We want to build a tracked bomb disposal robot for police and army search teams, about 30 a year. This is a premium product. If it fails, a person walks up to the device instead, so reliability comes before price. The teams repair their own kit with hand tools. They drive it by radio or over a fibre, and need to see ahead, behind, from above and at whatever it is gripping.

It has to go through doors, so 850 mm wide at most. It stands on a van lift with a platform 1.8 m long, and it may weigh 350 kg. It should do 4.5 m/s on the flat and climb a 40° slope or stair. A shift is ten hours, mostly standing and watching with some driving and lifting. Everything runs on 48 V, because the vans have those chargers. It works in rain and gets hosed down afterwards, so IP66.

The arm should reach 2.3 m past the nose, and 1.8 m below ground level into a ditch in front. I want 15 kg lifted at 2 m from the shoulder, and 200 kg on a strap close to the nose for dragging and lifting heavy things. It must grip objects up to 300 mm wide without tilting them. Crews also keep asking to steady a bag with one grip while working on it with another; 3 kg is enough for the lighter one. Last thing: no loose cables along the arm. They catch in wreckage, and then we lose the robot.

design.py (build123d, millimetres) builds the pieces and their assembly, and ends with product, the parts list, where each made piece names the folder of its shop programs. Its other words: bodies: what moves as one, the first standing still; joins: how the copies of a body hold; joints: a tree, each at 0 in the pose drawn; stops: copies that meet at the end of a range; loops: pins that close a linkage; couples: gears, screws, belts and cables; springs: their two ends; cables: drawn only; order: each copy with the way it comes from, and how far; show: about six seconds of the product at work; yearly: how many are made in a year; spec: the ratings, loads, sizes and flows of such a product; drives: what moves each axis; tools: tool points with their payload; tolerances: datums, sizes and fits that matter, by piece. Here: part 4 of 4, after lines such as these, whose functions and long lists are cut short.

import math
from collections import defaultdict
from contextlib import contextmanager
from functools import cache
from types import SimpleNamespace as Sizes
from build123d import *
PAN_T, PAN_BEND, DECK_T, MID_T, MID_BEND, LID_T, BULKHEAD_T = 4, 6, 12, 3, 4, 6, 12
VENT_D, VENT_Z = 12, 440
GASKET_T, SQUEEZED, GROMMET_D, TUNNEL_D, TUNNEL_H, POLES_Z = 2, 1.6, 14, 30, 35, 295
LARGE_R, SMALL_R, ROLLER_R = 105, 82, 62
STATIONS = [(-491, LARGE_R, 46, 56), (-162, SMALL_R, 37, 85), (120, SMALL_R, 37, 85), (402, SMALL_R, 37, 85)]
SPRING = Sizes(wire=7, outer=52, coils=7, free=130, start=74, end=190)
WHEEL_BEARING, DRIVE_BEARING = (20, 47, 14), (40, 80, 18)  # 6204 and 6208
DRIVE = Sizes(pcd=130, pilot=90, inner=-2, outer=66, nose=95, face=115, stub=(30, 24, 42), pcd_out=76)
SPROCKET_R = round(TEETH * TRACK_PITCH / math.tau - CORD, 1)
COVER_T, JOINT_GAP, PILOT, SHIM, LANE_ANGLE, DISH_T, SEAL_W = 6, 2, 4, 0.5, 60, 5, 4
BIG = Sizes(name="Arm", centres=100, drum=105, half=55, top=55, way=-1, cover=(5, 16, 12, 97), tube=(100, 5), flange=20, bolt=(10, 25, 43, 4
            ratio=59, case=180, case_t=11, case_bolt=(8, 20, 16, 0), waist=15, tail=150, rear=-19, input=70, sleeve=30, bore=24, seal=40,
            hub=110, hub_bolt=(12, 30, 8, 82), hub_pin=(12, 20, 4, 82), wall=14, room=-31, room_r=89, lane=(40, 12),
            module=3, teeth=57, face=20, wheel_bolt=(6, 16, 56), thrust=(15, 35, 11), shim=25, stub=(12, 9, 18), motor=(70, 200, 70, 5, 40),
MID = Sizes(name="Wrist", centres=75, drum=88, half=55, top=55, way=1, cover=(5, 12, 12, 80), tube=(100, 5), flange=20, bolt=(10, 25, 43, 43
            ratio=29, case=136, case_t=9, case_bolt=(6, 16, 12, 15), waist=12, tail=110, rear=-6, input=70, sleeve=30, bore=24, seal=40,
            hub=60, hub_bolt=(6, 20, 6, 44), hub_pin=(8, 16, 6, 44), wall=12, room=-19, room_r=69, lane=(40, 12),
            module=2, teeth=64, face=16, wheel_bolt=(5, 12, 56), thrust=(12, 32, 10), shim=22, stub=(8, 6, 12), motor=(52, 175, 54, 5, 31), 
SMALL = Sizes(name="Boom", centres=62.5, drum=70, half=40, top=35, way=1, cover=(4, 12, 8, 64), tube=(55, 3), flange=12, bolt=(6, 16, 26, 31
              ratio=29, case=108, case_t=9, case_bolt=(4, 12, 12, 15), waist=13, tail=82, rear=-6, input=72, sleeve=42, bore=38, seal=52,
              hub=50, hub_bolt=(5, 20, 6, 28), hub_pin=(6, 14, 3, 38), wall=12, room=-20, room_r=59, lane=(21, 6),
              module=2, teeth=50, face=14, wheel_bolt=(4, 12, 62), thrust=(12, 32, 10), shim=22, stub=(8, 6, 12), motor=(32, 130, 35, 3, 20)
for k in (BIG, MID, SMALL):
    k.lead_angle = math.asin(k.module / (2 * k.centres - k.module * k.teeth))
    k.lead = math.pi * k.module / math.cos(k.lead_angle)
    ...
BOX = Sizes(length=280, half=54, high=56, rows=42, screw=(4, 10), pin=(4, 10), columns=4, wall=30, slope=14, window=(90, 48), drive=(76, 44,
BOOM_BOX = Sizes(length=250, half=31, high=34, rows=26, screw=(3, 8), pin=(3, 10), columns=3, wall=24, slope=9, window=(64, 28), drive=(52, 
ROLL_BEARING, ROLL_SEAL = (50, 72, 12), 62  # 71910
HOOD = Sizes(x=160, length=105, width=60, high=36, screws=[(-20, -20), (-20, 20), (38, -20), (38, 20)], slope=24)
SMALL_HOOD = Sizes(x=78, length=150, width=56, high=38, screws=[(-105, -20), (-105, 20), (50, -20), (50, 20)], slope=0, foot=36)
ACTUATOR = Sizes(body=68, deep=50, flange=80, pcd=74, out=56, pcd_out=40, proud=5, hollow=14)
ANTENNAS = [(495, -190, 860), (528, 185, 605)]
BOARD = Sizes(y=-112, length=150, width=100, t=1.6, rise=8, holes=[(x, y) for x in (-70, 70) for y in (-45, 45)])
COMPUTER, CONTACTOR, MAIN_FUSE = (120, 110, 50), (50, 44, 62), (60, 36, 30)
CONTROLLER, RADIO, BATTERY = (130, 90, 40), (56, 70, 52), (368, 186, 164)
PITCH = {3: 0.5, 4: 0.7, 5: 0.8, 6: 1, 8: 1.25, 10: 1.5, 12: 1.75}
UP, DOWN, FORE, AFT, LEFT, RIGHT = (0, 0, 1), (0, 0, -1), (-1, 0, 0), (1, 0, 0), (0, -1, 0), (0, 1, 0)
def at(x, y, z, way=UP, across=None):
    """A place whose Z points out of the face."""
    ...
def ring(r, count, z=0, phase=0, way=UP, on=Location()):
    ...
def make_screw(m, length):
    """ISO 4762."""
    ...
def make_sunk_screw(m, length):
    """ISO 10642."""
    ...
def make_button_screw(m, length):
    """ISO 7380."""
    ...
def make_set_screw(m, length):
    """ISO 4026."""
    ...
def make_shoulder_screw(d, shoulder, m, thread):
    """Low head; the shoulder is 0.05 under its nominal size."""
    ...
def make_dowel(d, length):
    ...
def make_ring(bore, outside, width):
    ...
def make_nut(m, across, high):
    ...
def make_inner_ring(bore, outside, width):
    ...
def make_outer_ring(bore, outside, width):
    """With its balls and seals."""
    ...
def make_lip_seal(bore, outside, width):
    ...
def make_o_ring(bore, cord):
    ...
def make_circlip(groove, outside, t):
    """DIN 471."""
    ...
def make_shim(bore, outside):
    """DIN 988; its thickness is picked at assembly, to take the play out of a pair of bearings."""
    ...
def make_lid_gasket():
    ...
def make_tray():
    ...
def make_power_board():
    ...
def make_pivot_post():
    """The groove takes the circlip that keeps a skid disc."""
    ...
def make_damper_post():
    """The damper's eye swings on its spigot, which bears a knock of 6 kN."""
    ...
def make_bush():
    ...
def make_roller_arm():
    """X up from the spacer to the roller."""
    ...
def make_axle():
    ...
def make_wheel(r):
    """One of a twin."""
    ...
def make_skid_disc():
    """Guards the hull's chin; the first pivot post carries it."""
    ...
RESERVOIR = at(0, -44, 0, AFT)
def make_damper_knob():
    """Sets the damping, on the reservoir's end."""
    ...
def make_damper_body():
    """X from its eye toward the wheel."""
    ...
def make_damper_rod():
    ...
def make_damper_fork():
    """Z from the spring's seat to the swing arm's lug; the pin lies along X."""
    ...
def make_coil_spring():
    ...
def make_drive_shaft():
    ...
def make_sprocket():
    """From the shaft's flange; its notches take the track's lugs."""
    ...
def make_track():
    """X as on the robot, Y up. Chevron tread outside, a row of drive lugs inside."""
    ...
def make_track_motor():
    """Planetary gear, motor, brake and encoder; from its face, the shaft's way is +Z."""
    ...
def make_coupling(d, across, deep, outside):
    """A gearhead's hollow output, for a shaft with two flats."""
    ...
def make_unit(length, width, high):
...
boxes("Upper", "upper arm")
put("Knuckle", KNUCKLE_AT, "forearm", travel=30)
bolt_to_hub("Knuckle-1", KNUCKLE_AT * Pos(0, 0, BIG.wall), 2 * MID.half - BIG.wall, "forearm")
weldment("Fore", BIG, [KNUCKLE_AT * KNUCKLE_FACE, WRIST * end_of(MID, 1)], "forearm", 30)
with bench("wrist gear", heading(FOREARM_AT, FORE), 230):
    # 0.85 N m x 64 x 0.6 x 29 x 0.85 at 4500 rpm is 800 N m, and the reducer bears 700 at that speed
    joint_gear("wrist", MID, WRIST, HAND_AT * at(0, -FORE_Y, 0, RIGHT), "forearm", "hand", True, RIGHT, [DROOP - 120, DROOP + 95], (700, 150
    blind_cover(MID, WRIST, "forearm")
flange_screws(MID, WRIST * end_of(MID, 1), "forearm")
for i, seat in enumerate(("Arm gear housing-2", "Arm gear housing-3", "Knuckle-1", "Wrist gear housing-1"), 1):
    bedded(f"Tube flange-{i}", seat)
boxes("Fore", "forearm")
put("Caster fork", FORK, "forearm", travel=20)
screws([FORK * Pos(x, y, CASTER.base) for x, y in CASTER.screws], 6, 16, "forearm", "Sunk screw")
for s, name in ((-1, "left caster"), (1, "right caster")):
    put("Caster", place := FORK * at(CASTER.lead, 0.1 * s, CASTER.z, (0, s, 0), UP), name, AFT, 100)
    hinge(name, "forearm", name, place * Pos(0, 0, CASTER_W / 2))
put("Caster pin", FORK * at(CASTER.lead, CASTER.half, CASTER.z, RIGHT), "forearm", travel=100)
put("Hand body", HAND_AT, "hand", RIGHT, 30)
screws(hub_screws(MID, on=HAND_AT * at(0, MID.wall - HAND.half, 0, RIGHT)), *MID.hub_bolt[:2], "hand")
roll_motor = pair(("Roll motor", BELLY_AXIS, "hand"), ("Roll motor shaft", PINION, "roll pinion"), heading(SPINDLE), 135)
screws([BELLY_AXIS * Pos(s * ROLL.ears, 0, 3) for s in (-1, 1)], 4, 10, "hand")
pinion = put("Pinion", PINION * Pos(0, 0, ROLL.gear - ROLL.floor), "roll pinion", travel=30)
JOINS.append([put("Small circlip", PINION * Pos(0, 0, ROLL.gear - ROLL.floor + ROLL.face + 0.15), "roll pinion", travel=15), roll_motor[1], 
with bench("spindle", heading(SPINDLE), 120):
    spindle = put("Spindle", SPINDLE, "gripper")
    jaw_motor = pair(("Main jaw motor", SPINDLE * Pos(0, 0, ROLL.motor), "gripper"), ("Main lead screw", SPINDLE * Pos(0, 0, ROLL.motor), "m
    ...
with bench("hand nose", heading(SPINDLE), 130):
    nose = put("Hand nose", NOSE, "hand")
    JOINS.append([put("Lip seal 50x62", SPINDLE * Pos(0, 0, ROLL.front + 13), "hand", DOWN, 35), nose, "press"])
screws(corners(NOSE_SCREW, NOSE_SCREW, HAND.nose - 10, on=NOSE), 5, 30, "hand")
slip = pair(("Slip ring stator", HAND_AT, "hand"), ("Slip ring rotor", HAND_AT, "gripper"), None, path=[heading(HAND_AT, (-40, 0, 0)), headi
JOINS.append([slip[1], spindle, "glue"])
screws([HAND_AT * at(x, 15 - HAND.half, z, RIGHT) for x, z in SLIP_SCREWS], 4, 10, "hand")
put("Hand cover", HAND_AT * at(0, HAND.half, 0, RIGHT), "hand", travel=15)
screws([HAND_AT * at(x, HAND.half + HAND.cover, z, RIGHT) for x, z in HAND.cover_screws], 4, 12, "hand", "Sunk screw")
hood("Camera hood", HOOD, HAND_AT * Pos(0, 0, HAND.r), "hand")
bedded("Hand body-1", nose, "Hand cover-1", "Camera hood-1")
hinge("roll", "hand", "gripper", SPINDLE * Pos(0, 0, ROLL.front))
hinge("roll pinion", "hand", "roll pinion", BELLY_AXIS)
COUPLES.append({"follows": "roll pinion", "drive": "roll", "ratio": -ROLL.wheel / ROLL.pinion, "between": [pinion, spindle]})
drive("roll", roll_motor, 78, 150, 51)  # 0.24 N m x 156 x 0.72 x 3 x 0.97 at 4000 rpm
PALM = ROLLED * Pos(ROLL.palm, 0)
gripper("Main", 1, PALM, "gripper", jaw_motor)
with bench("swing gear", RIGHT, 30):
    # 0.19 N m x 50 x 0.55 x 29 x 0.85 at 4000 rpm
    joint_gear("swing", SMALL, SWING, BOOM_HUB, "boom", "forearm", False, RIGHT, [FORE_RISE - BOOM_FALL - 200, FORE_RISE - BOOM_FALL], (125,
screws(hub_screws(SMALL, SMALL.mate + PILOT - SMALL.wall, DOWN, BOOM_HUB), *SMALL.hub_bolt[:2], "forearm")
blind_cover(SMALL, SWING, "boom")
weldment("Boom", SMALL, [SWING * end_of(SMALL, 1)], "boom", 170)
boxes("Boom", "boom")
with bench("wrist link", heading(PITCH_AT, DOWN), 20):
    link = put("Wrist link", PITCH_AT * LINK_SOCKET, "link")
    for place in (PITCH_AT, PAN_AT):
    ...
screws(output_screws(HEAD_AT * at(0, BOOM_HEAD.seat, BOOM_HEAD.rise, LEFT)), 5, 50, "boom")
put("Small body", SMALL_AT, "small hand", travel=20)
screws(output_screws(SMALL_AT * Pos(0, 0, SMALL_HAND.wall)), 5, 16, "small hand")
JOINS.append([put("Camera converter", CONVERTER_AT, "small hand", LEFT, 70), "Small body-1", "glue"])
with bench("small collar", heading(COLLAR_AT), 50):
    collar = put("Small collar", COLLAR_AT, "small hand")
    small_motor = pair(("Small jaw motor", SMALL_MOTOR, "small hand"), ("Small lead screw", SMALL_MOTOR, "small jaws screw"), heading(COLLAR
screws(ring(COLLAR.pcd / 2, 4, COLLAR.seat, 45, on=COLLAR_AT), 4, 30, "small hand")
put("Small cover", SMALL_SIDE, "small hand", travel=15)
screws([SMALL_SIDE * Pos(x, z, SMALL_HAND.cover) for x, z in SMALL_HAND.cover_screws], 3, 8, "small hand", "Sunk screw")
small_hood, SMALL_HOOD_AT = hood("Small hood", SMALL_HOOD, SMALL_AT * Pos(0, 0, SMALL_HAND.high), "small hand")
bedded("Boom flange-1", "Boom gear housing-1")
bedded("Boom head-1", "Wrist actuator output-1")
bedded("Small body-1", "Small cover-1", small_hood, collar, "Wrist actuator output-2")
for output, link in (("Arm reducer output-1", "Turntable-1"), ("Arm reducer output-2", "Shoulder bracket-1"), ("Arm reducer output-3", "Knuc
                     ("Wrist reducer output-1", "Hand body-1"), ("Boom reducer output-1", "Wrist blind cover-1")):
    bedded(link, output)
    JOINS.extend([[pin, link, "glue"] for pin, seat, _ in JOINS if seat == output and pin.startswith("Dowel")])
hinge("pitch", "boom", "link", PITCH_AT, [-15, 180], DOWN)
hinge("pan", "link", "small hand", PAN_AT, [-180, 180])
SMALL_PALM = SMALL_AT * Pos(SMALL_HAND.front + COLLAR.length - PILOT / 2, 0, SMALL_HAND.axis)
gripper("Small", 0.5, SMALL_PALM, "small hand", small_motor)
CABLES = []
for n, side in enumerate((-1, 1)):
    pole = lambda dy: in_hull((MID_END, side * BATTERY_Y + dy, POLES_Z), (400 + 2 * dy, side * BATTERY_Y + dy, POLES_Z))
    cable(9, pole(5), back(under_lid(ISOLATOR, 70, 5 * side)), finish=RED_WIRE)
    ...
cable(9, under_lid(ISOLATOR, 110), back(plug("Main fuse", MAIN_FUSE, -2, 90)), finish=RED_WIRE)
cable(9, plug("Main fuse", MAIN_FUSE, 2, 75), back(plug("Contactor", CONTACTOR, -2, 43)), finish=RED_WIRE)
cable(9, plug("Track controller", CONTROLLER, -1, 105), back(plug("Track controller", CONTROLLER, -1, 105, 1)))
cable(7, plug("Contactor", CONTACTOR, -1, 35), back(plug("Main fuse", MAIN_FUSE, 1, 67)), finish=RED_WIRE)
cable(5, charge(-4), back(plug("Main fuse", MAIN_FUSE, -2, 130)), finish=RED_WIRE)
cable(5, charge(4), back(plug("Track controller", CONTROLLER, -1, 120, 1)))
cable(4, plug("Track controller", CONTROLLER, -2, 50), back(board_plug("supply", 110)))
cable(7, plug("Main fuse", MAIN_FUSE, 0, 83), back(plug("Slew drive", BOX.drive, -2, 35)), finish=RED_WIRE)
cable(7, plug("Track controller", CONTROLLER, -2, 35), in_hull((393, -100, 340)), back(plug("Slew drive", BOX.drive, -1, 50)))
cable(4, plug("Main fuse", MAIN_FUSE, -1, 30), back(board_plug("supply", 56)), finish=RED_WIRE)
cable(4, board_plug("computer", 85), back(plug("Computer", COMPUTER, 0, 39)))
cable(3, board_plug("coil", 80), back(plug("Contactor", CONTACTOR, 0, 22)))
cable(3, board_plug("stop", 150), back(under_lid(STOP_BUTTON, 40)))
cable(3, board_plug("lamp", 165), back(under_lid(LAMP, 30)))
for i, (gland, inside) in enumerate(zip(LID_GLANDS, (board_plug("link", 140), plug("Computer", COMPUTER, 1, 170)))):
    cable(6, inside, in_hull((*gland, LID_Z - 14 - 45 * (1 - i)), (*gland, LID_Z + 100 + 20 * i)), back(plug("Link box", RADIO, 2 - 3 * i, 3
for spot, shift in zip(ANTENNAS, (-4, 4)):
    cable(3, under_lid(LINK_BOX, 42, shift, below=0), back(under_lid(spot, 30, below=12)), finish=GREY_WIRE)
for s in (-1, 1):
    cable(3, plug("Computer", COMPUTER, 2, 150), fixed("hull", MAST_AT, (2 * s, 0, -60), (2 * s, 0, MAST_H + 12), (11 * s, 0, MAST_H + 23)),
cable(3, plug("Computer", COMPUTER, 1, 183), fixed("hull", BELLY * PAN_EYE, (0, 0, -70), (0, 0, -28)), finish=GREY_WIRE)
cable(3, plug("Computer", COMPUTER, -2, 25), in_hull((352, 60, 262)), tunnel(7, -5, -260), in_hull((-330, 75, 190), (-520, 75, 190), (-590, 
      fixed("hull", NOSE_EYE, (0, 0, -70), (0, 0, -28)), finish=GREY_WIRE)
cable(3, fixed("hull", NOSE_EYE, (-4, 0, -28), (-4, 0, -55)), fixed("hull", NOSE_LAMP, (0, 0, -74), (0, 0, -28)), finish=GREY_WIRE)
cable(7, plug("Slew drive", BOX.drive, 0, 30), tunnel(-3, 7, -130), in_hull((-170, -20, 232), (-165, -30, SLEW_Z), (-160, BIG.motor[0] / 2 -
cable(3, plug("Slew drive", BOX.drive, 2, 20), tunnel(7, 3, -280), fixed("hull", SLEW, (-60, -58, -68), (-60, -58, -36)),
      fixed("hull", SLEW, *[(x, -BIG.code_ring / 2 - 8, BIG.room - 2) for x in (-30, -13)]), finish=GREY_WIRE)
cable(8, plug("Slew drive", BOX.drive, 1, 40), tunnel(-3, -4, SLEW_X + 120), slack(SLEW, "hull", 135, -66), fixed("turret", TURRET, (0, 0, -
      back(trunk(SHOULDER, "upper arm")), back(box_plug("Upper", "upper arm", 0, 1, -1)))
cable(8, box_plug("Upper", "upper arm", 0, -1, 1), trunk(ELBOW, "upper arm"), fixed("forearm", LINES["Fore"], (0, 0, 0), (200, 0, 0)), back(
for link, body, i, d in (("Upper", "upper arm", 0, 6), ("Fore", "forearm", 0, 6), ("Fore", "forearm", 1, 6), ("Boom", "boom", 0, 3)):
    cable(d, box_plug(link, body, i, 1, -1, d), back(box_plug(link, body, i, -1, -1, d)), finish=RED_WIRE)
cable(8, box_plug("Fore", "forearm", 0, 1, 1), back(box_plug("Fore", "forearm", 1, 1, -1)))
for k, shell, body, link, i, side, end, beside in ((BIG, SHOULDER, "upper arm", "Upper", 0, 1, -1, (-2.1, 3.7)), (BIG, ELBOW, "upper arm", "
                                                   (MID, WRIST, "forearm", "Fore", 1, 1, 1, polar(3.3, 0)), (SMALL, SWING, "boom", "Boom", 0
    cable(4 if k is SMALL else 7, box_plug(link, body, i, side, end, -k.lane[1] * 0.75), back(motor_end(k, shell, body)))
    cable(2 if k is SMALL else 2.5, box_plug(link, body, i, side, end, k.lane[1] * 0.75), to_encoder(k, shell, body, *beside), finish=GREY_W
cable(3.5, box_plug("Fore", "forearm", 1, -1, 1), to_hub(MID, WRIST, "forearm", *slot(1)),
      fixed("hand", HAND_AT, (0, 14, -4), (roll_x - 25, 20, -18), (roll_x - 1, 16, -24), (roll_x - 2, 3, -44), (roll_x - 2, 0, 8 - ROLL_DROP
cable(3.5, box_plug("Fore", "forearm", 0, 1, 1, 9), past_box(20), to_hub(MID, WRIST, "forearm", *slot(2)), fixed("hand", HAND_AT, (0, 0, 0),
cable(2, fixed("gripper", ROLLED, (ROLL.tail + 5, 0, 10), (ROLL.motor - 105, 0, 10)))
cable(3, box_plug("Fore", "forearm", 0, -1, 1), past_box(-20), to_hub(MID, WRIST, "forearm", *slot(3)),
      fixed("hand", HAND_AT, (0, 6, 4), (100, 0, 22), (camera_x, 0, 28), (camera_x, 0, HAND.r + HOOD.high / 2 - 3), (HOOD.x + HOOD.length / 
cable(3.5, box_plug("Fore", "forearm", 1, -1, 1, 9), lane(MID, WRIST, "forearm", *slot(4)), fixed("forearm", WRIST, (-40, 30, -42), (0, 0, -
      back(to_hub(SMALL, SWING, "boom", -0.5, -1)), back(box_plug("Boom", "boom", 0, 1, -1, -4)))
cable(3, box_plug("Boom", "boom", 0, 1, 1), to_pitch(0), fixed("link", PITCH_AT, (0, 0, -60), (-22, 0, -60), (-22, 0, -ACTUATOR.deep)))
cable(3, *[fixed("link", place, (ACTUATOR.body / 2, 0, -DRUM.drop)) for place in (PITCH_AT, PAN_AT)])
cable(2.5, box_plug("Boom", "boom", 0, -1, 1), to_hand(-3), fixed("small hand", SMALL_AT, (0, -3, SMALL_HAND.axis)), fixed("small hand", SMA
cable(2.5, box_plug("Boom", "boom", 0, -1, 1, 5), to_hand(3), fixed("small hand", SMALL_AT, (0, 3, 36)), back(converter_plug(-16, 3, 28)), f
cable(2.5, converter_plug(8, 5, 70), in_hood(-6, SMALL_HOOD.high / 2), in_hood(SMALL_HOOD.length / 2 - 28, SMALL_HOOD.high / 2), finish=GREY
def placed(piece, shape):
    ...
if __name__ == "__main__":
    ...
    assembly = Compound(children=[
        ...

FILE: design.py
        *placed("Tray", make_tray()),  # Tray
        *placed("Power board", make_power_board()),  # Power board
        *placed("Pivot post", make_pivot_post()),  # Pivot post
        *placed("Damper post", make_damper_post()),  # Damper post
        *placed("Roller arm", make_roller_arm()),  # Roller arm
        *placed("Bush", make_bush()),  # Bush
        *placed("Axle", make_axle()),  # Axle
        *placed("Large wheel", make_wheel(LARGE_R)),  # Large wheel
        *placed("Small wheel", make_wheel(SMALL_R)),  # Small wheel
        *placed("Roller", make_wheel(ROLLER_R)),  # Roller
        *placed("Skid disc", make_skid_disc()),  # Skid disc
        *placed("Coil spring", make_coil_spring()),  # Coil spring
        *placed("Drive shaft", make_drive_shaft()),  # Drive shaft
        *placed("Sprocket", make_sprocket()),  # Sprocket
        *placed("Mast foot", make_mast_foot()),  # Mast foot
        *placed("Mast collar", make_mast_collar()),  # Mast collar
        *placed("Mast", make_mast()),  # Mast
        *placed("Mast sleeve", make_mast_sleeve()),  # Mast sleeve
        *placed("Mast head", make_mast_head()),  # Mast head
        *placed("Arm gear housing", make_gear_housing("Arm")),  # Arm gear housing
        *placed("Arm blind cover", make_blind_cover(BIG)),  # Arm blind cover
        *placed("Arm worm wheel", make_worm_wheel(BIG)),  # Arm worm wheel
        *placed("Arm worm", make_worm(BIG)),  # Arm worm
        *placed("Arm worm cap", make_worm_cap(BIG)),  # Arm worm cap
        *placed("Wrist gear housing", make_gear_housing("Wrist")),  # Wrist gear housing
        *placed("Wrist blind cover", make_blind_cover(MID)),  # Wrist blind cover
        *placed("Wrist worm wheel", make_worm_wheel(MID)),  # Wrist worm wheel
        *placed("Wrist worm", make_worm(MID)),  # Wrist worm
        *placed("Wrist worm cap", make_worm_cap(MID)),  # Wrist worm cap
        *placed("Boom gear housing", make_gear_housing("Boom")),  # Boom gear housing
        *placed("Boom blind cover", make_blind_cover(SMALL)),  # Boom blind cover
        *placed("Boom worm wheel", make_worm_wheel(SMALL)),  # Boom worm wheel
        *placed("Boom worm", make_worm(SMALL)),  # Boom worm
        *placed("Boom worm cap", make_worm_cap(SMALL)),  # Boom worm cap
        *placed("Tube flange", make_tube_flange(BIG)),  # Tube flange
        *placed("Boom flange", make_tube_flange(SMALL)),  # Boom flange
        *placed("Upper tube", make_tube("Upper")),  # Upper tube
        *placed("Fore tube", make_tube("Fore")),  # Fore tube
        *placed("Boom tube", make_tube("Boom")),  # Boom tube
        *placed("Box saddle", make_saddle(BOX)),  # Box saddle
        *placed("Box plate", make_box_plate(BOX)),  # Box plate
        *placed("Boom box saddle", make_saddle(BOOM_BOX)),  # Boom box saddle
        *placed("Boom box plate", make_box_plate(BOOM_BOX)),  # Boom box plate
        *placed("Lid gasket", make_lid_gasket()),  # Lid gasket
        *placed("Mast gasket", make_mast_gasket()),  # Mast gasket
        *placed("Grommet", make_grommet(GROMMET_D, 8)),  # Grommet
        *placed("Large grommet", make_grommet(TUNNEL_D, BULKHEAD_T)),  # Large grommet
        *placed("Caster", make_caster()),  # Caster
        *placed("Spindle", make_spindle()),  # Spindle
        *placed("Pinion", make_pinion()),  # Pinion
        *placed("Camera hood", make_hood(HOOD)),  # Camera hood
        *placed("Small hood", make_hood(SMALL_HOOD)),  # Small hood
        *placed("Main palm", make_palm(1)),  # Main palm
        *placed("Main finger", make_finger(1)),  # Main finger
        *placed("Main link", make_link(1)),  # Main link
        *placed("Main jaw", make_jaw(1)),  # Main jaw
        *placed("Main pad", make_pad(1)),  # Main pad
        *placed("Main crosshead", make_crosshead(1)),  # Main crosshead
        *placed("Small palm", make_palm(0.5)),  # Small palm
        *placed("Small finger", make_finger(0.5)),  # Small finger
        *placed("Small link", make_link(0.5)),  # Small link
        *placed("Small jaw", make_jaw(0.5)),  # Small jaw
        *placed("Small pad", make_pad(0.5)),  # Small pad
        *placed("Small crosshead", make_crosshead(0.5)),  # Small crosshead
        *placed("Track", make_track()),  # Track
        *placed("Damper knob", make_damper_knob()),  # Damper knob
        *placed("Damper body", make_damper_body()),  # Damper body
        *placed("Damper rod", make_damper_rod()),  # Damper rod
        *placed("Damper fork", make_damper_fork()),  # Damper fork
        *placed("Track motor", make_track_motor()),  # Track motor
        *placed("Track motor output", make_coupling(*DRIVE.stub[:2], 40, 44)),  # Track motor output
        *placed("Arm reducer", make_reducer_case(BIG)),  # Arm reducer
        *placed("Arm reducer output", make_reducer_output(BIG)),  # Arm reducer output
        *placed("Arm reducer input", make_reducer_input(BIG)),  # Arm reducer input
        *placed("Arm motor", make_motor(BIG)),  # Arm motor
        *placed("Arm motor shaft", make_coupling(*BIG.stub[:2], BIG.stub[2] - 2, BIG.stub[0] + 8)),  # Arm motor shaft
        *placed("Arm encoder ring", make_encoder_ring(BIG)),  # Arm encoder ring
        *placed("Arm output O-ring", make_o_ring(BIG.case - 4, 2)),  # Arm output O-ring
        *placed("Arm cap O-ring", make_o_ring(BIG.thrust[1] - 4, 2)),  # Arm cap O-ring
        *placed("Shim 50x62", make_shim(50, 62)),  # Shim 50x62
        *placed("Shim 25x35", make_shim(25, 35)),  # Shim 25x35
        *placed("Arm blind O-ring", make_o_ring(2 * BIG.room_r - 4, 2)),  # Arm blind O-ring
        *placed("Wrist reducer", make_reducer_case(MID)),  # Wrist reducer
        *placed("Wrist reducer output", make_reducer_output(MID)),  # Wrist reducer output
        *placed("Wrist reducer input", make_reducer_input(MID)),  # Wrist reducer input
        *placed("Wrist motor", make_motor(MID)),  # Wrist motor
        *placed("Wrist motor shaft", make_coupling(*MID.stub[:2], MID.stub[2] - 2, MID.stub[0] + 8)),  # Wrist motor shaft
        *placed("Wrist encoder ring", make_encoder_ring(MID)),  # Wrist encoder ring
        *placed("Wrist output O-ring", make_o_ring(MID.case - 4, 2)),  # Wrist output O-ring
        *placed("Wrist cap O-ring", make_o_ring(MID.thrust[1] - 4, 2)),  # Wrist cap O-ring
        *placed("Wrist blind O-ring", make_o_ring(2 * MID.room_r - 4, 2)),  # Wrist blind O-ring
        *placed("Boom reducer", make_reducer_case(SMALL)),  # Boom reducer
        *placed("Boom reducer output", make_reducer_output(SMALL)),  # Boom reducer output
        *placed("Boom reducer input", make_reducer_input(SMALL)),  # Boom reducer input
        *placed("Boom motor", make_motor(SMALL)),  # Boom motor
        *placed("Boom motor shaft", make_coupling(*SMALL.stub[:2], SMALL.stub[2] - 2, SMALL.stub[0] + 8)),  # Boom motor shaft
        *placed("Boom encoder ring", make_encoder_ring(SMALL)),  # Boom encoder ring
        *placed("Boom output O-ring", make_o_ring(SMALL.case - 4, 2)),  # Boom output O-ring
        *placed("Boom cap O-ring", make_o_ring(SMALL.thrust[1] - 4, 2)),  # Boom cap O-ring
        *placed("Shim 22x32", make_shim(22, 32)),  # Shim 22x32
        *placed("Boom blind O-ring", make_o_ring(2 * SMALL.room_r - 4, 2)),  # Boom blind O-ring
        *placed("Bearing 71910 inner", make_inner_ring(*ROLL_BEARING)),  # Bearing 71910 inner
        *placed("Bearing 71910 outer", make_outer_ring(*ROLL_BEARING)),  # Bearing 71910 outer
        *placed("Bearing 7202 inner", make_inner_ring(*BIG.thrust)),  # Bearing 7202 inner
        *placed("Bearing 7202 outer", make_outer_ring(*BIG.thrust)),  # Bearing 7202 outer
        *placed("Bearing 7201 inner", make_inner_ring(*SMALL.thrust)),  # Bearing 7201 inner
        *placed("Bearing 7201 outer", make_outer_ring(*SMALL.thrust)),  # Bearing 7201 outer
        *placed("Bearing 6208 inner", make_inner_ring(*DRIVE_BEARING)),  # Bearing 6208 inner
        *placed("Bearing 6208 outer", make_outer_ring(*DRIVE_BEARING)),  # Bearing 6208 outer
        *placed("Bearing 6204 inner", make_inner_ring(*WHEEL_BEARING)),  # Bearing 6204 inner
        *placed("Bearing 6204 outer", make_outer_ring(*WHEEL_BEARING)),  # Bearing 6204 outer
        *placed("Lip seal 50x62", make_lip_seal(50, 62, 7)),  # Lip seal 50x62
        *placed("Lip seal 50x80", make_lip_seal(50, 80, 8)),  # Lip seal 50x80
        *placed("Lip seal 30x40", make_lip_seal(BIG.sleeve, BIG.seal, SEAL_W)),  # Lip seal 30x40
        *placed("Lip seal 42x52", make_lip_seal(SMALL.sleeve, SMALL.seal, SEAL_W)),  # Lip seal 42x52
        *placed("Encoder head", make_encoder_head()),  # Encoder head
        *placed("Small circlip", make_circlip(13.4, 17.6, 1)),  # Small circlip
        *placed("Large washer", make_ring(8.4, 24, 2)),  # Large washer
        *placed("Circlip", make_circlip(37.5, 47, 1.75)),  # Circlip
        *placed("Servo drive", make_servo_drive(BOX)),  # Servo drive
        *placed("Camera switch", make_servo_drive(BOX)),  # Camera switch
        *placed("Small servo drive", make_servo_drive(BOOM_BOX)),  # Small servo drive
        *placed("Slew drive", make_unit(*BOX.drive)),  # Slew drive
        *placed("Track controller", make_unit(*CONTROLLER)),  # Track controller
        *placed("Computer", make_unit(*COMPUTER)),  # Computer
        *placed("Contactor", make_unit(*CONTACTOR)),  # Contactor
        *placed("Main fuse", make_unit(*MAIN_FUSE)),  # Main fuse
        *placed("Link box", make_unit(*RADIO)),  # Link box
        *placed("Battery", make_battery()),  # Battery
        *placed("Rubber mount", make_rubber_mount()),  # Rubber mount
        *placed("Standoff", make_standoff()),  # Standoff
        *placed("Hull camera", make_camera()),  # Hull camera
        *placed("Head lamp", make_head_lamp()),  # Head lamp
        *placed("Camera", make_camera()),  # Camera
        *placed("Stop button", make_panel_unit([(15, 0), (15, 16), (9, 18), (9, 28), (20, 28), (20, 42), (14, 48), (0, 48)])),  # Stop button
        *placed("Lamp", make_panel_unit([(15, 0), (15, 14), (12, 26), (6, 30), (0, 30)])),  # Lamp
        *placed("Isolator", make_panel_unit([(24, 0), (24, 12), (14, 14), (12, 30), (0, 30)])),  # Isolator
        *placed("Charge socket", make_panel_unit([(14, 0), (14, 4), (12, 5), (0, 5)])),  # Charge socket
        *placed("Panel nut", make_nut(22, 27, 5)),  # Panel nut
        *placed("Gland", make_gland()),  # Gland
        *placed("Vent", make_vent()),  # Vent
        *placed("Long antenna", make_antenna(ANTENNAS[0][2])),  # Long antenna
        *placed("Short antenna", make_antenna(ANTENNAS[1][2])),  # Short antenna
        *placed("Camera converter", make_camera_converter()),  # Camera converter
        *placed("Roll motor", make_roll_motor()),  # Roll motor
        *placed("Roll motor shaft", make_roll_shaft()),  # Roll motor shaft
        *placed("Main jaw motor", make_jaw_motor(36, 105, 24, 14)),  # Main jaw motor
        *placed("Main lead screw", make_lead_screw(14, 104)),  # Main lead screw
        *placed("Small jaw motor", make_jaw_motor(22, 70, 12, 6)),  # Small jaw motor
        *placed("Small lead screw", make_lead_screw(6, 68)),  # Small lead screw
        *placed("Slip ring stator", make_slip_stator()),  # Slip ring stator
        *placed("Slip ring rotor", make_slip_rotor()),  # Slip ring rotor
        *placed("Wrist actuator", make_actuator_case()),  # Wrist actuator
        *placed("Wrist actuator output", make_actuator_output()),  # Wrist actuator output
        *placed("Damper pin", make_shoulder_screw(10, 22.4, 8, 8)),  # Damper pin
        *placed("Caster pin", make_shoulder_screw(12, 84, 10, 8)),  # Caster pin
        *placed("Main finger pin", make_shoulder_screw(12, 50.2, 10, 9.5)),  # Main finger pin
        *placed("Small finger pin", make_shoulder_screw(6, 25.1, 5, 4.75)),  # Small finger pin
        *placed("Main link pin", make_shoulder_screw(10, 12, 8, 9)),  # Main link pin
        *placed("Small link pin", make_shoulder_screw(5, 6, 4, 4.5)),  # Small link pin
        *placed("Main crank pin", make_dowel(10, 40)),  # Main crank pin
        *placed("Small crank pin", make_dowel(5, 20)),  # Small crank pin
        *placed("Washer M12", make_ring(13, 24, 2.5)),  # Washer M12
        *placed("Nut M10", make_nut(10, 16, 5)),  # Nut M10
        *placed("Dowel 5x16", make_dowel(5, 16)),  # Dowel 5x16
        *placed("Dowel 6x14", make_dowel(6, 14)),  # Dowel 6x14
        *placed("Dowel 8x16", make_dowel(8, 16)),  # Dowel 8x16
        *placed("Dowel 12x20", make_dowel(12, 20)),  # Dowel 12x20
        *placed("Button screw M3x8", make_button_screw(3, 8)),  # Button screw M3x8
        *placed("Button screw M4x10", make_button_screw(4, 10)),  # Button screw M4x10
        *placed("Button screw M5x12", make_button_screw(5, 12)),  # Button screw M5x12
        *placed("Button screw M8x12", make_button_screw(8, 12)),  # Button screw M8x12
        *placed("Screw M3x6", make_screw(3, 6)),  # Screw M3x6
        *placed("Screw M3x8", make_screw(3, 8)),  # Screw M3x8
        *placed("Screw M3x10", make_screw(3, 10)),  # Screw M3x10
        *placed("Screw M3x12", make_screw(3, 12)),  # Screw M3x12
        *placed("Screw M3x16", make_screw(3, 16)),  # Screw M3x16
        *placed("Screw M4x8", make_screw(4, 8)),  # Screw M4x8
        *placed("Screw M4x10", make_screw(4, 10)),  # Screw M4x10
        *placed("Screw M4x12", make_screw(4, 12)),  # Screw M4x12
        *placed("Screw M4x30", make_screw(4, 30)),  # Screw M4x30
        *placed("Screw M5x16", make_screw(5, 16)),  # Screw M5x16
        *placed("Screw M5x20", make_screw(5, 20)),  # Screw M5x20
        *placed("Screw M5x30", make_screw(5, 30)),  # Screw M5x30
        *placed("Screw M5x50", make_screw(5, 50)),  # Screw M5x50
        *placed("Screw M6x16", make_screw(6, 16)),  # Screw M6x16
        *placed("Screw M6x20", make_screw(6, 20)),  # Screw M6x20
        *placed("Screw M6x25", make_screw(6, 25)),  # Screw M6x25
        *placed("Screw M6x60", make_screw(6, 60)),  # Screw M6x60
        *placed("Screw M6x140", make_screw(6, 140)),  # Screw M6x140
        *placed("Screw M8x20", make_screw(8, 20)),  # Screw M8x20
        *placed("Screw M8x35", make_screw(8, 35)),  # Screw M8x35
        *placed("Screw M8x45", make_screw(8, 45)),  # Screw M8x45
        *placed("Screw M10x25", make_screw(10, 25)),  # Screw M10x25
        *placed("Screw M10x30", make_screw(10, 30)),  # Screw M10x30
        *placed("Screw M10x40", make_screw(10, 40)),  # Screw M10x40
        *placed("Screw M12x30", make_screw(12, 30)),  # Screw M12x30
        *placed("Screw M12x55", make_screw(12, 55)),  # Screw M12x55
        *placed("Set screw M5x6", make_set_screw(5, 6)),  # Set screw M5x6
        *placed("Sunk screw M3x8", make_sunk_screw(3, 8)),  # Sunk screw M3x8
        *placed("Sunk screw M3x10", make_sunk_screw(3, 10)),  # Sunk screw M3x10
        *placed("Sunk screw M4x10", make_sunk_screw(4, 10)),  # Sunk screw M4x10
        *placed("Sunk screw M4x12", make_sunk_screw(4, 12)),  # Sunk screw M4x12
        *placed("Sunk screw M4x16", make_sunk_screw(4, 16)),  # Sunk screw M4x16
        *placed("Sunk screw M5x12", make_sunk_screw(5, 12)),  # Sunk screw M5x12
        *placed("Sunk screw M5x16", make_sunk_screw(5, 16)),  # Sunk screw M5x16
        *placed("Sunk screw M6x16", make_sunk_screw(6, 16)),  # Sunk screw M6x16
        *placed("Sunk screw M6x25", make_sunk_screw(6, 25)),  # Sunk screw M6x25
        *placed("Sunk screw M8x20", make_sunk_screw(8, 20)),  # Sunk screw M8x20
        *placed("Sunk screw M8x35", make_sunk_screw(8, 35)),  # Sunk screw M8x35
    ])

AL, AL7, SHEET, STEEL, BRONZE = "aluminium 6061-T6", "aluminium 7075-T6", "aluminium 5052-H32", "alloy steel 42CrMo4", "phosphor bronze"
NYLON, ACETAL = "PA6", "acetal (POM)"
PAINT, SHADE, SATIN, BRIGHT = "#98a39a paint", "#7d8880 paint", "#a3aea6 paint", "aluminium"
SLATE, BLACK, RUBBER, BLACKENED = "#39424b plastic", "black plastic", "black rubber", "blackened steel"


def made(folder, material, finish):
    return {"folder": folder, "material": material, "finish": finish}


def bought(name, grams=None, finish=None, **more):
    return {"bought": name, **({"grams": grams} if grams else {}), **({"finish": finish} if finish else {}), **more}


def thread(d, mouth, depth, pitch=None, male=False):
    return {"male": male, "d": d, "pitch": pitch or PITCH[d], "from": point(mouth), "to": point(mouth, z=-depth)}


def output_threads(k):
    return [thread(k.hub_bolt[0], h, k.hub_bolt[1] - 6) for h in hub_screws(k, k.mate + PILOT)]


def input_threads(k):
    return [thread(k.wheel_bolt[0], h, k.wheel_bolt[1] - 2) for h in wheel_screws(k, k.dish)]


REDUCERS = {"Arm": "hollow cycloidal reducer 59:1 with main bearings and seals, 1400 N m at 15 rpm, 7000 N m momentary, tilting moment 3600 N m and 7200 momentary",
            "Wrist": "hollow cycloidal reducer 29:1 with main bearings and seals, 410 N m at 15 rpm, 2050 N m momentary, tilting moment 1600 N m",
            "Boom": "hollow cycloidal reducer 29:1 with main bearings and seals, 80 N m at 15 rpm, 400 N m momentary, tilting moment 400 N m"}
MOTORS = {"Arm": "brushless servo motor 48 V 750 W, 1.6 N m at 4500 rpm, with spring brake, encoder and hollow shaft",
          "Wrist": "brushless servo motor 48 V 400 W, 0.85 N m at 4500 rpm, with spring brake, encoder and hollow shaft",
          "Boom": "brushless servo motor 48 V 80 W, 0.19 N m at 4000 rpm, with spring brake, encoder and hollow shaft"}
WRIST_ACTUATOR = "hollow strain wave actuator 48 V 50 W, size 17, 100:1, with brake, encoders and driver, IP66"
STANDARDS = {"Screw": "ISO4762", "Sunk screw": "ISO10642", "Button screw": "ISO7380", "Set screw": "ISO4026"}


def run_tracks(turn):
    """Both sprockets turn so far, and the tracks take the road wheels and rollers with them."""
    radii = {**{f"road wheel {i}": s[1] for i, s in enumerate(STATIONS, 1)}, "roller 1": ROLLER_R, "roller 2": ROLLER_R, "track": SPROCKET_R}
    return {f"{hand} {name}": round(turn * SPROCKET_R / r) for hand in ("left", "right") for name, r in radii.items()}


product = {
    "name": "Tracked bomb disposal robot",
    "yearly": 30,
    "pieces": {
        "Side plate left": made("side_plate_left", AL7, PAINT),
        "Nose cheek left": made("nose_cheek_left", AL, PAINT),
        "Side plate right": made("side_plate_right", AL7, PAINT),
        "Nose cheek right": made("nose_cheek_right", AL, PAINT),
        "Front deck": made("front_deck", AL, PAINT),
        "Low bulkhead": made("low_bulkhead", AL, PAINT),
        "Tall bulkhead": made("tall_bulkhead", AL, PAINT),
        "Lid": made("lid", AL, PAINT),
        "Tail rail": made("tail_rail", AL, PAINT),
        "Nose bar": made("nose_bar", AL, PAINT),
        "Chin": made("chin", AL, PAINT),
        "Swing arm": made("swing_arm", AL, PAINT),
        "Idler arm": made("idler_arm", AL, PAINT),
        "Idler bracket": made("idler_bracket", AL, PAINT),
        "Hub cap": made("hub_cap", AL, PAINT),
        "Drive housing": made("drive_housing", AL, PAINT),
        "Sprocket cap": made("sprocket_cap", AL, PAINT),
        "Turntable": made("turntable", AL, PAINT),
        "Shoulder bracket": made("shoulder_bracket", AL, PAINT),
        "Joint cap": made("joint_cap", AL, PAINT),
        "Knuckle": made("knuckle", AL, PAINT),
        "Caster fork": made("caster_fork", AL, PAINT),
        "Hand body": made("hand_body", AL, PAINT),
        "Hand nose": made("hand_nose", AL, PAINT),
        "Boom head": made("boom_head", AL, SATIN),
        "Wrist drum": made("wrist_drum", AL, SATIN),
        "Wrist link": made("wrist_link", AL, SATIN),
        "Small body": made("small_body", AL, PAINT),
        "Small cover": made("small_cover", AL, PAINT),
        "Small collar": made("small_collar", AL, PAINT),
        "Roller spacer": made("roller_spacer", AL, PAINT),
        "Wheel spacer": made("wheel_spacer", AL, PAINT),
        "Hand cover": made("hand_cover", AL, SHADE),
        "Belly pan": made("belly_pan", SHEET, PAINT),
        "Middle deck": made("middle_deck", SHEET, PAINT),
        "Tray": made("tray", SHEET, PAINT),
        "Power board": made("power_board", "FR4", "green plastic"),
        "Pivot post": made("pivot_post", AL7, SATIN),
        "Damper post": made("damper_post", AL7, SATIN),
        "Roller arm": made("roller_arm", AL, BRIGHT),
        "Bush": made("bush", BRONZE, "bronze"),
        "Axle": made("axle", STEEL, BLACKENED),
        "Large wheel": made("large_wheel", NYLON, SLATE),
        "Small wheel": made("small_wheel", NYLON, SLATE),
        "Roller": made("roller", NYLON, SLATE),
        "Skid disc": made("skid_disc", NYLON, SLATE),
        "Coil spring": made("coil_spring", "spring steel", "black paint"),
        "Drive shaft": made("drive_shaft", STEEL, BLACKENED),
        "Sprocket": made("sprocket", AL, "#2b3138 paint"),
        "Mast foot": made("mast_foot", AL, BRIGHT),

        "Mast collar": made("mast_collar", AL, BRIGHT),
        "Mast": made("mast", AL7, SATIN),
        "Mast sleeve": made("mast_sleeve", ACETAL, BLACK),
        "Mast head": made("mast_head", "PA12", PAINT),
        "Arm gear housing": made("arm_gear_housing", AL, PAINT),
        "Arm blind cover": made("arm_blind_cover", AL, PAINT),
        "Arm worm wheel": made("arm_worm_wheel", BRONZE, "bronze"),
        "Arm worm": made("arm_worm", STEEL, "steel"),
        "Arm worm cap": made("arm_worm_cap", AL7, PAINT),
        "Wrist gear housing": made("wrist_gear_housing", AL, PAINT),
        "Wrist blind cover": made("wrist_blind_cover", AL, PAINT),
        "Wrist worm wheel": made("wrist_worm_wheel", BRONZE, "bronze"),
        "Wrist worm": made("wrist_worm", STEEL, "steel"),
        "Wrist worm cap": made("wrist_worm_cap", AL7, PAINT),
        "Boom gear housing": made("boom_gear_housing", AL, PAINT),
        "Boom blind cover": made("boom_blind_cover", AL, PAINT),
        "Boom worm wheel": made("boom_worm_wheel", BRONZE, "bronze"),
        "Boom worm": made("boom_worm", STEEL, "steel"),
        "Boom worm cap": made("boom_worm_cap", AL7, PAINT),
        "Tube flange": made("tube_flange", AL, SATIN),
        "Boom flange": made("boom_flange", AL, SATIN),
        "Upper tube": made("upper_tube", AL, SATIN),
        "Fore tube": made("fore_tube", AL, SATIN),
        "Boom tube": made("boom_tube", AL, SATIN),
        "Box saddle": made("box_saddle", AL, PAINT),
        "Box plate": made("box_plate", SHEET, PAINT),
        "Boom box saddle": made("boom_box_saddle", AL, PAINT),
        "Boom box plate": made("boom_box_plate", SHEET, PAINT),
        "Lid gasket": made("lid_gasket", "rubber NBR", RUBBER),
        "Mast gasket": made("mast_gasket", "rubber NBR", RUBBER),
        "Grommet": bought("rubber cable bush 14 x 10", 1, RUBBER, material="rubber"),
        "Large grommet": bought("rubber cable bush 30 x 26", 3, RUBBER, material="rubber"),
        "Caster": made("caster", ACETAL, BLACK),
        "Spindle": made("spindle", STEEL, BLACKENED),
        "Pinion": made("pinion", STEEL, "steel"),
        "Camera hood": made("camera_hood", "PA12", PAINT),
        "Small hood": made("small_hood", "PA12", PAINT),
        "Main palm": made("main_palm", AL7, SATIN),
        "Main finger": made("main_finger", AL7, SATIN),
        "Main link": made("main_link", AL7, SATIN),
        "Main jaw": made("main_jaw", AL7, SATIN),
        "Main pad": made("main_pad", "rubber NBR", RUBBER),
        "Main crosshead": made("main_crosshead", BRONZE, "bronze"),
        "Small palm": made("small_palm", AL7, SATIN),
        "Small finger": made("small_finger", AL7, SATIN),
        "Small link": made("small_link", AL7, SATIN),
        "Small jaw": made("small_jaw", AL7, SATIN),
        "Small pad": made("small_pad", "rubber NBR", RUBBER),
        "Small crosshead": made("small_crosshead", BRONZE, "bronze"),
        "Track": bought("rubber track 150 x 72, aramid cords, centre drive lugs", 11000, RUBBER, material="rubber"),
        "Damper knob": bought("knurled adjuster knob 20 mm, M4 stud, anodised", 10, "#2338b0 paint", threads=[thread(4, at(0, 0, 17), 7, male=True)]),
        "Damper body": bought("coil-over damper 230 mm, 34 mm stroke, with reservoir", 380, "black paint", threads=[thread(4, RESERVOIR * at(0, 0, 10, DOWN), 8)]),
        "Damper rod": bought("coil-over damper 230 mm, 34 mm stroke, with reservoir", 85, "chrome", threads=[thread(10, at(SPRING.end + 10, 0, 0, AFT), 10, male=True)]),
        "Damper fork": made("damper_fork", AL7, "black paint"),
        "Track motor": bought("brushless track motor 48 V 3 kW with spring brake, encoder and 12:1 planetary gearbox", 13500, "black paint", threads=[thread(8, h, 18) for h in ring(DRIVE.pcd / 2, 8, 0, 22.5)]),
        "Track motor output": bought("brushless track motor 48 V 3 kW with spring brake, encoder and 12:1 planetary gearbox", 320, "steel"),
        "Arm reducer": bought(REDUCERS["Arm"], 7400, PAINT),
        "Arm reducer output": bought(REDUCERS["Arm"], 5300, BLACKENED, threads=output_threads(BIG)),
        "Arm reducer input": bought(REDUCERS["Arm"], 1100, "steel", threads=input_threads(BIG)),
        "Arm motor": bought(MOTORS["Arm"], 3100, "black paint"),
        "Arm motor shaft": bought(MOTORS["Arm"], 45, "steel"),
        "Arm encoder ring": bought("magnetic code ring for absolute encoder, arm size", 37, "steel"),
        "Arm output O-ring": bought("ORING 176x2"),
        "Arm cap O-ring": bought("ORING 31x2"),
        "Shim 50x62": bought("shim ring DIN 988 50 x 62 x 0.5", 4, "steel"),
        "Shim 25x35": bought("shim ring DIN 988 25 x 35 x 0.5", 2, "steel"),
        "Arm blind O-ring": bought("ORING 174x2"),
        "Wrist reducer": bought(REDUCERS["Wrist"], 3300, PAINT),
        "Wrist reducer output": bought(REDUCERS["Wrist"], 2500, BLACKENED, threads=output_threads(MID)),
        "Wrist reducer input": bought(REDUCERS["Wrist"], 620, "steel", threads=input_threads(MID)),
        "Wrist motor": bought(MOTORS["Wrist"], 1650, "black paint"),
        "Wrist motor shaft": bought(MOTORS["Wrist"], 20, "steel"),
        "Wrist encoder ring": bought("magnetic code ring for absolute encoder, wrist size", 37, "steel"),
        "Wrist output O-ring": bought("ORING 132x2"),
        "Wrist cap O-ring": bought("ORING 28x2"),
        "Wrist blind O-ring": bought("ORING 134x2"),
        "Boom reducer": bought(REDUCERS["Boom"], 1450, PAINT),
        "Boom reducer output": bought(REDUCERS["Boom"], 800, BLACKENED),
        "Boom reducer input": bought(REDUCERS["Boom"], 560, "steel", threads=input_threads(SMALL)),
        "Boom motor": bought(MOTORS["Boom"], 480, "black paint"),
        "Boom motor shaft": bought(MOTORS["Boom"], 12, "steel"),
        "Boom encoder ring": bought("magnetic code ring for absolute encoder, boom size", 45, "steel"),
        "Boom output O-ring": bought("ORING 104x2"),
        "Boom cap O-ring": bought("ORING 28x2"),
        "Shim 22x32": bought("shim ring DIN 988 22 x 32 x 0.5", 2, "steel"),
        "Boom blind O-ring": bought("ORING 114x2"),
        "Bearing 71910 inner": bought("angular contact ball bearing 71910 2RS, 50 x 72 x 12", 46, "steel"),
        "Bearing 71910 outer": bought("angular contact ball bearing 71910 2RS, 50 x 72 x 12", 84, "steel"),
        "Bearing 7202 inner": bought("angular contact ball bearing 7202 2RS, 15 x 35 x 11", 16, "steel"),
        "Bearing 7202 outer": bought("angular contact ball bearing 7202 2RS, 15 x 35 x 11", 29, "steel"),
        "Bearing 7201 inner": bought("angular contact ball bearing 7201 2RS, 12 x 32 x 10", 13, "steel"),
        "Bearing 7201 outer": bought("angular contact ball bearing 7201 2RS, 12 x 32 x 10", 23, "steel"),
        "Bearing 6208 inner": bought("ball bearing 6208 2RS, 40 x 80 x 18", 130, "steel"),
        "Bearing 6208 outer": bought("ball bearing 6208 2RS, 40 x 80 x 18", 240, "steel"),
        "Bearing 6204 inner": bought("ball bearing 6204 2RS C3, 20 x 47 x 14", 36, "steel"),
        "Bearing 6204 outer": bought("ball bearing 6204 2RS C3, 20 x 47 x 14", 72, "steel"),
        "Lip seal 50x62": bought("radial shaft seal 50 x 62 x 7 NBR", 20, RUBBER, material="rubber NBR"),
        "Lip seal 50x80": bought("radial shaft seal 50 x 80 x 8 NBR", 26, RUBBER, material="rubber NBR"),
        "Lip seal 30x40": bought("radial shaft seal 30 x 40 x 4 NBR", 4, RUBBER, material="rubber NBR"),
        "Lip seal 42x52": bought("radial shaft seal 42 x 52 x 4 NBR", 5, RUBBER, material="rubber NBR"),
        "Encoder head": bought("absolute encoder read head 5 V, 19 bit", 6, "green plastic"),
        "Small circlip": bought("circlip DIN 471 14 x 1", 1, BLACKENED, material="spring steel", flexible=True),
        "Large washer": bought("large washer ISO 7093 8.4 x 24 x 2, stainless", 6, "stainless steel"),
        "Circlip": bought("circlip DIN 471 40 x 1.75", 6, BLACKENED, material="spring steel", flexible=True),
        "Servo drive": bought("servo drive 48 V 20 A, 50 A peak, CANopen, with brake output", 110, "black paint"),
        "Camera switch": bought("single-pair Ethernet switch 48 V with 12 V 1 A for the cameras", 110, "black paint"),
        "Small servo drive": bought("servo drive 48 V 3 A, 6 A peak, CANopen, with brake output", 35, "black paint"),
        "Slew drive": bought("cased servo drive 48 V 20 A, 50 A peak, CANopen, with brake output", 160, "black paint"),
        "Track controller": bought("four-quadrant motor controller 48 V 70 A, 200 A peak, with brake output", 1100, "black paint"),
        "Computer": bought("fanless computer 12 V 25 W with CAN, Ethernet switch, 8 video channels and tilt sensor", 900, "black paint"),
        "Contactor": bought("contactor 48 V 250 A, coil 12 V, with precharge", 430, BLACK),
        "Main fuse": bought("fuse holder 58 V with fuses of 175 A, 30 A, 30 A and 10 A", 120, BLACK),
        "Link box": bought("radio and fibre tether link 12 V 10 W, IP66", 450, "#a9a68c paint"),
        "Battery": bought("lithium battery 48 V 50 Ah in an aluminium case, with protection board, thermistor and heater", 15500, "#2a4a7a paint", threads=[thread(6, h, 12) for h in BATTERY_THREADS]),
        "Rubber mount": bought("rubber mount 15 x 20, M4 stud and bush", 9, RUBBER, threads=[thread(4, at(0, 0, 0), PAN_T, male=True), thread(4, at(0, 0, 20), 8)]),
        "Standoff": bought("hexagon standoff M3 x 8, male and female", 2, "brass", threads=[thread(3, at(0, 0, 0), 5, male=True), thread(3, at(0, 0, BOARD.rise), 6)]),
        "Hull camera": bought("bullet camera 12 V 2 W with lamps, IP67, M16 x 1 body", 35, "black paint", threads=[thread(16, at(0, 0, 0), 28, 1, True)]),
        "Head lamp": bought("LED lamp 12 V 3 W, IP67, M16 x 1 body", 40, "chrome", threads=[thread(16, at(0, 0, 0), 28, 1, True)]),
        "Camera": bought("bullet camera 12 V 2 W with lamps, IP67, plain body", 35, "black paint"),
        "Stop button": bought("emergency stop switch, two channels, 24 V 3 A, IP66", 70, "#c0281e plastic", threads=[thread(22, at(0, 0, 0), 12, 1.5, True)]),
        "Lamp": bought("LED signal lamp 12 V 0.3 W, IP66", 25, "#35c07a plastic", threads=[thread(22, at(0, 0, 0), 12, 1.5, True)]),
        "Isolator": bought("battery isolator switch 58 V 250 A, IP66", 190, BLACK, threads=[thread(22, at(0, 0, 0), 12, 1.5, True)]),
        "Charge socket": bought("charge socket 58 V 25 A with sealing cap, IP67", 45, BLACK, threads=[thread(22, at(0, 0, 0), 12, 1.5, True)]),
        "Panel nut": bought("panel nut M22 x 1.5, nickel brass", 10, "chrome", threads=[thread(22, at(0, 0, 5), 5, 1.5)]),
        "Gland": bought("cable gland M12, nickel brass", 14, "chrome", threads=[thread(12, at(0, 0, 0), 8, 1.5, True)]),
        "Vent": bought("screw-in membrane vent M12 x 1.5, polyamide, IP68", 3, "grey plastic", threads=[thread(VENT_D, at(0, 0, 0), 10, 1.5, True)]),
        "Long antenna": bought("whip antenna 860 mm", 220, BLACK, threads=[thread(12, at(0, 0, 0), 12, 1.5, True)]),
        "Short antenna": bought("whip antenna 605 mm", 220, BLACK, threads=[thread(12, at(0, 0, 0), 12, 1.5, True)]),
        "Camera converter": bought("voltage converter 36 to 75 V to 12 V, 3 W, with plugs that pass on the camera's Ethernet pair", 22, "black paint"),
        "Roll motor": bought("brushless motor 48 V 100 W with brake, encoder and 156:1 planetary gearbox", 750, "black paint"),
        "Roll motor shaft": bought("brushless motor 48 V 100 W with brake, encoder and 156:1 planetary gearbox", 30, "steel"),
        "Main jaw motor": bought("linear actuator: brushless motor 48 V 100 W, 66:1 planetary gearbox, thrust bearing and lead screw M14 x 2", 560, "black paint", threads=[thread(24, at(0, 0, 12), 12, 1.5, True)]),
        "Main lead screw": bought("linear actuator: brushless motor 48 V 100 W, 66:1 planetary gearbox, thrust bearing and lead screw M14 x 2", 112, "steel", threads=[thread(14, at(0, 0, 104), 84, 2, True)]),
        "Small jaw motor": bought("linear actuator: brushless motor 48 V 20 W, 53:1 planetary gearbox, thrust bearing and lead screw M6", 130, "black paint", threads=[thread(12, at(0, 0, 12), 12, 1, True)]),
        "Small lead screw": bought("linear actuator: brushless motor 48 V 20 W, 53:1 planetary gearbox, thrust bearing and lead screw M6", 26, "steel", threads=[thread(6, at(0, 0, 68), 48, 1, True)]),
        "Slip ring stator": bought("capsule slip ring, 12 ways, 5 A", 90, BLACK),
        "Slip ring rotor": bought("capsule slip ring, 12 ways, 5 A", 25, BLACK),
        "Wrist actuator": bought(WRIST_ACTUATOR, 720, "black paint"),
        "Wrist actuator output": bought(WRIST_ACTUATOR, 210, "steel", threads=[thread(5, h, 11) for h in output_screws(at(0, 0, ACTUATOR.proud))]),
        "Damper pin": bought("low-head shoulder screw 10 x 22, M8, stainless", 25, "stainless steel", threads=[thread(8, at(0, 0, -22.4), 8, male=True)]),
        "Caster pin": bought("low-head shoulder screw 12 x 84, M10, stainless", 93, "stainless steel", threads=[thread(10, at(0, 0, -84), 8, male=True)]),
        "Main finger pin": bought("low-head shoulder screw 12 x 50, M10, stainless", 64, "stainless steel", threads=[thread(10, at(0, 0, -50.2), 9.5, male=True)]),
        "Small finger pin": bought("low-head shoulder screw 6 x 25, M5, stainless", 8, "stainless steel", threads=[thread(5, at(0, 0, -25.1), 4.75, male=True)]),
        "Main link pin": bought("low-head shoulder screw 10 x 12, M8, stainless", 19, "stainless steel", threads=[thread(8, at(0, 0, -12), 9, male=True)]),
        "Small link pin": bought("low-head shoulder screw 5 x 6, M4, stainless", 2, "stainless steel", threads=[thread(4, at(0, 0, -6), 4.5, male=True)]),
        "Main crank pin": bought("ISO2338 10x40"),
        "Small crank pin": bought("ISO2338 5x20"),
        "Washer M12": bought("ISO7089 M12"),
        "Nut M10": bought("ISO4035 M10"),
        **{name: bought(f"hardened pin ISO 8734, {name.split()[1]}", finish="steel", material="bearing steel 100Cr6") for name in PLACES if name.startswith("Dowel")},
        # Socket head screws are of class 12.9, the others 10.9, and all are set with threadlocker, which also seals those that go through a wall
        **{name: bought(f"{STANDARDS[kind]} {size}", finish=BLACKENED) for name in PLACES for kind, _, size in [name.rpartition(" ")] if kind in STANDARDS},
    },
    "bodies": dict(BODIES),
    "joins": JOINS,
    "joints": JOINTS,
    "stops": STOPS,
    "loops": LOOPS,
    "couples": COUPLES,
    "springs": SPRINGS,
    "drives": DRIVES,
    "cables": CABLES,
    "order": ORDER,
    "tolerances": {"together": [["Spindle", "Main palm"]]},  # the gripper's two dowel holes are reamed through both at assembly
    # The small gripper's load is an estimate.
    "tools": [{"on": "Main palm-1", "at": point(PALM, 340), "payload_kg": 200}, {"on": "Small palm-1", "at": point(SMALL_PALM, 170), "payload_kg": 3}],
    "show": [
        {"move": {"shoulder": -10, "elbow": -45, "wrist": -52, "swing": 25, "main jaws": 12, **run_tracks(360)}, "seconds": 2},
        {"move": {"shoulder": -45, "elbow": -35, "wrist": -27, "roll": 90}, "seconds": 1.5},
        {"move": {"main jaws": -8}, "seconds": 0.7},
        {"move": {"shoulder": 9, "elbow": -57, "wrist": -59, "slew": 40, "roll": 0}, "seconds": 1.8},
        {"move": {"slew": -25, "swing": -130, "pitch": 110, "pan": 150, "small jaws": -7}, "seconds": 2},
        {"move": {"slew": 0, "shoulder": 0, "elbow": 0, "wrist": 0, "swing": 0, "pitch": 0, "pan": 0, "main jaws": 0, "small jaws": 0, **run_tracks(0)}, "seconds": 2},
    ],
    "spec": {"grams": 350000, "size": [None, 850, None], "volts": 48, "ip": 66, "run_hours": 10},
}
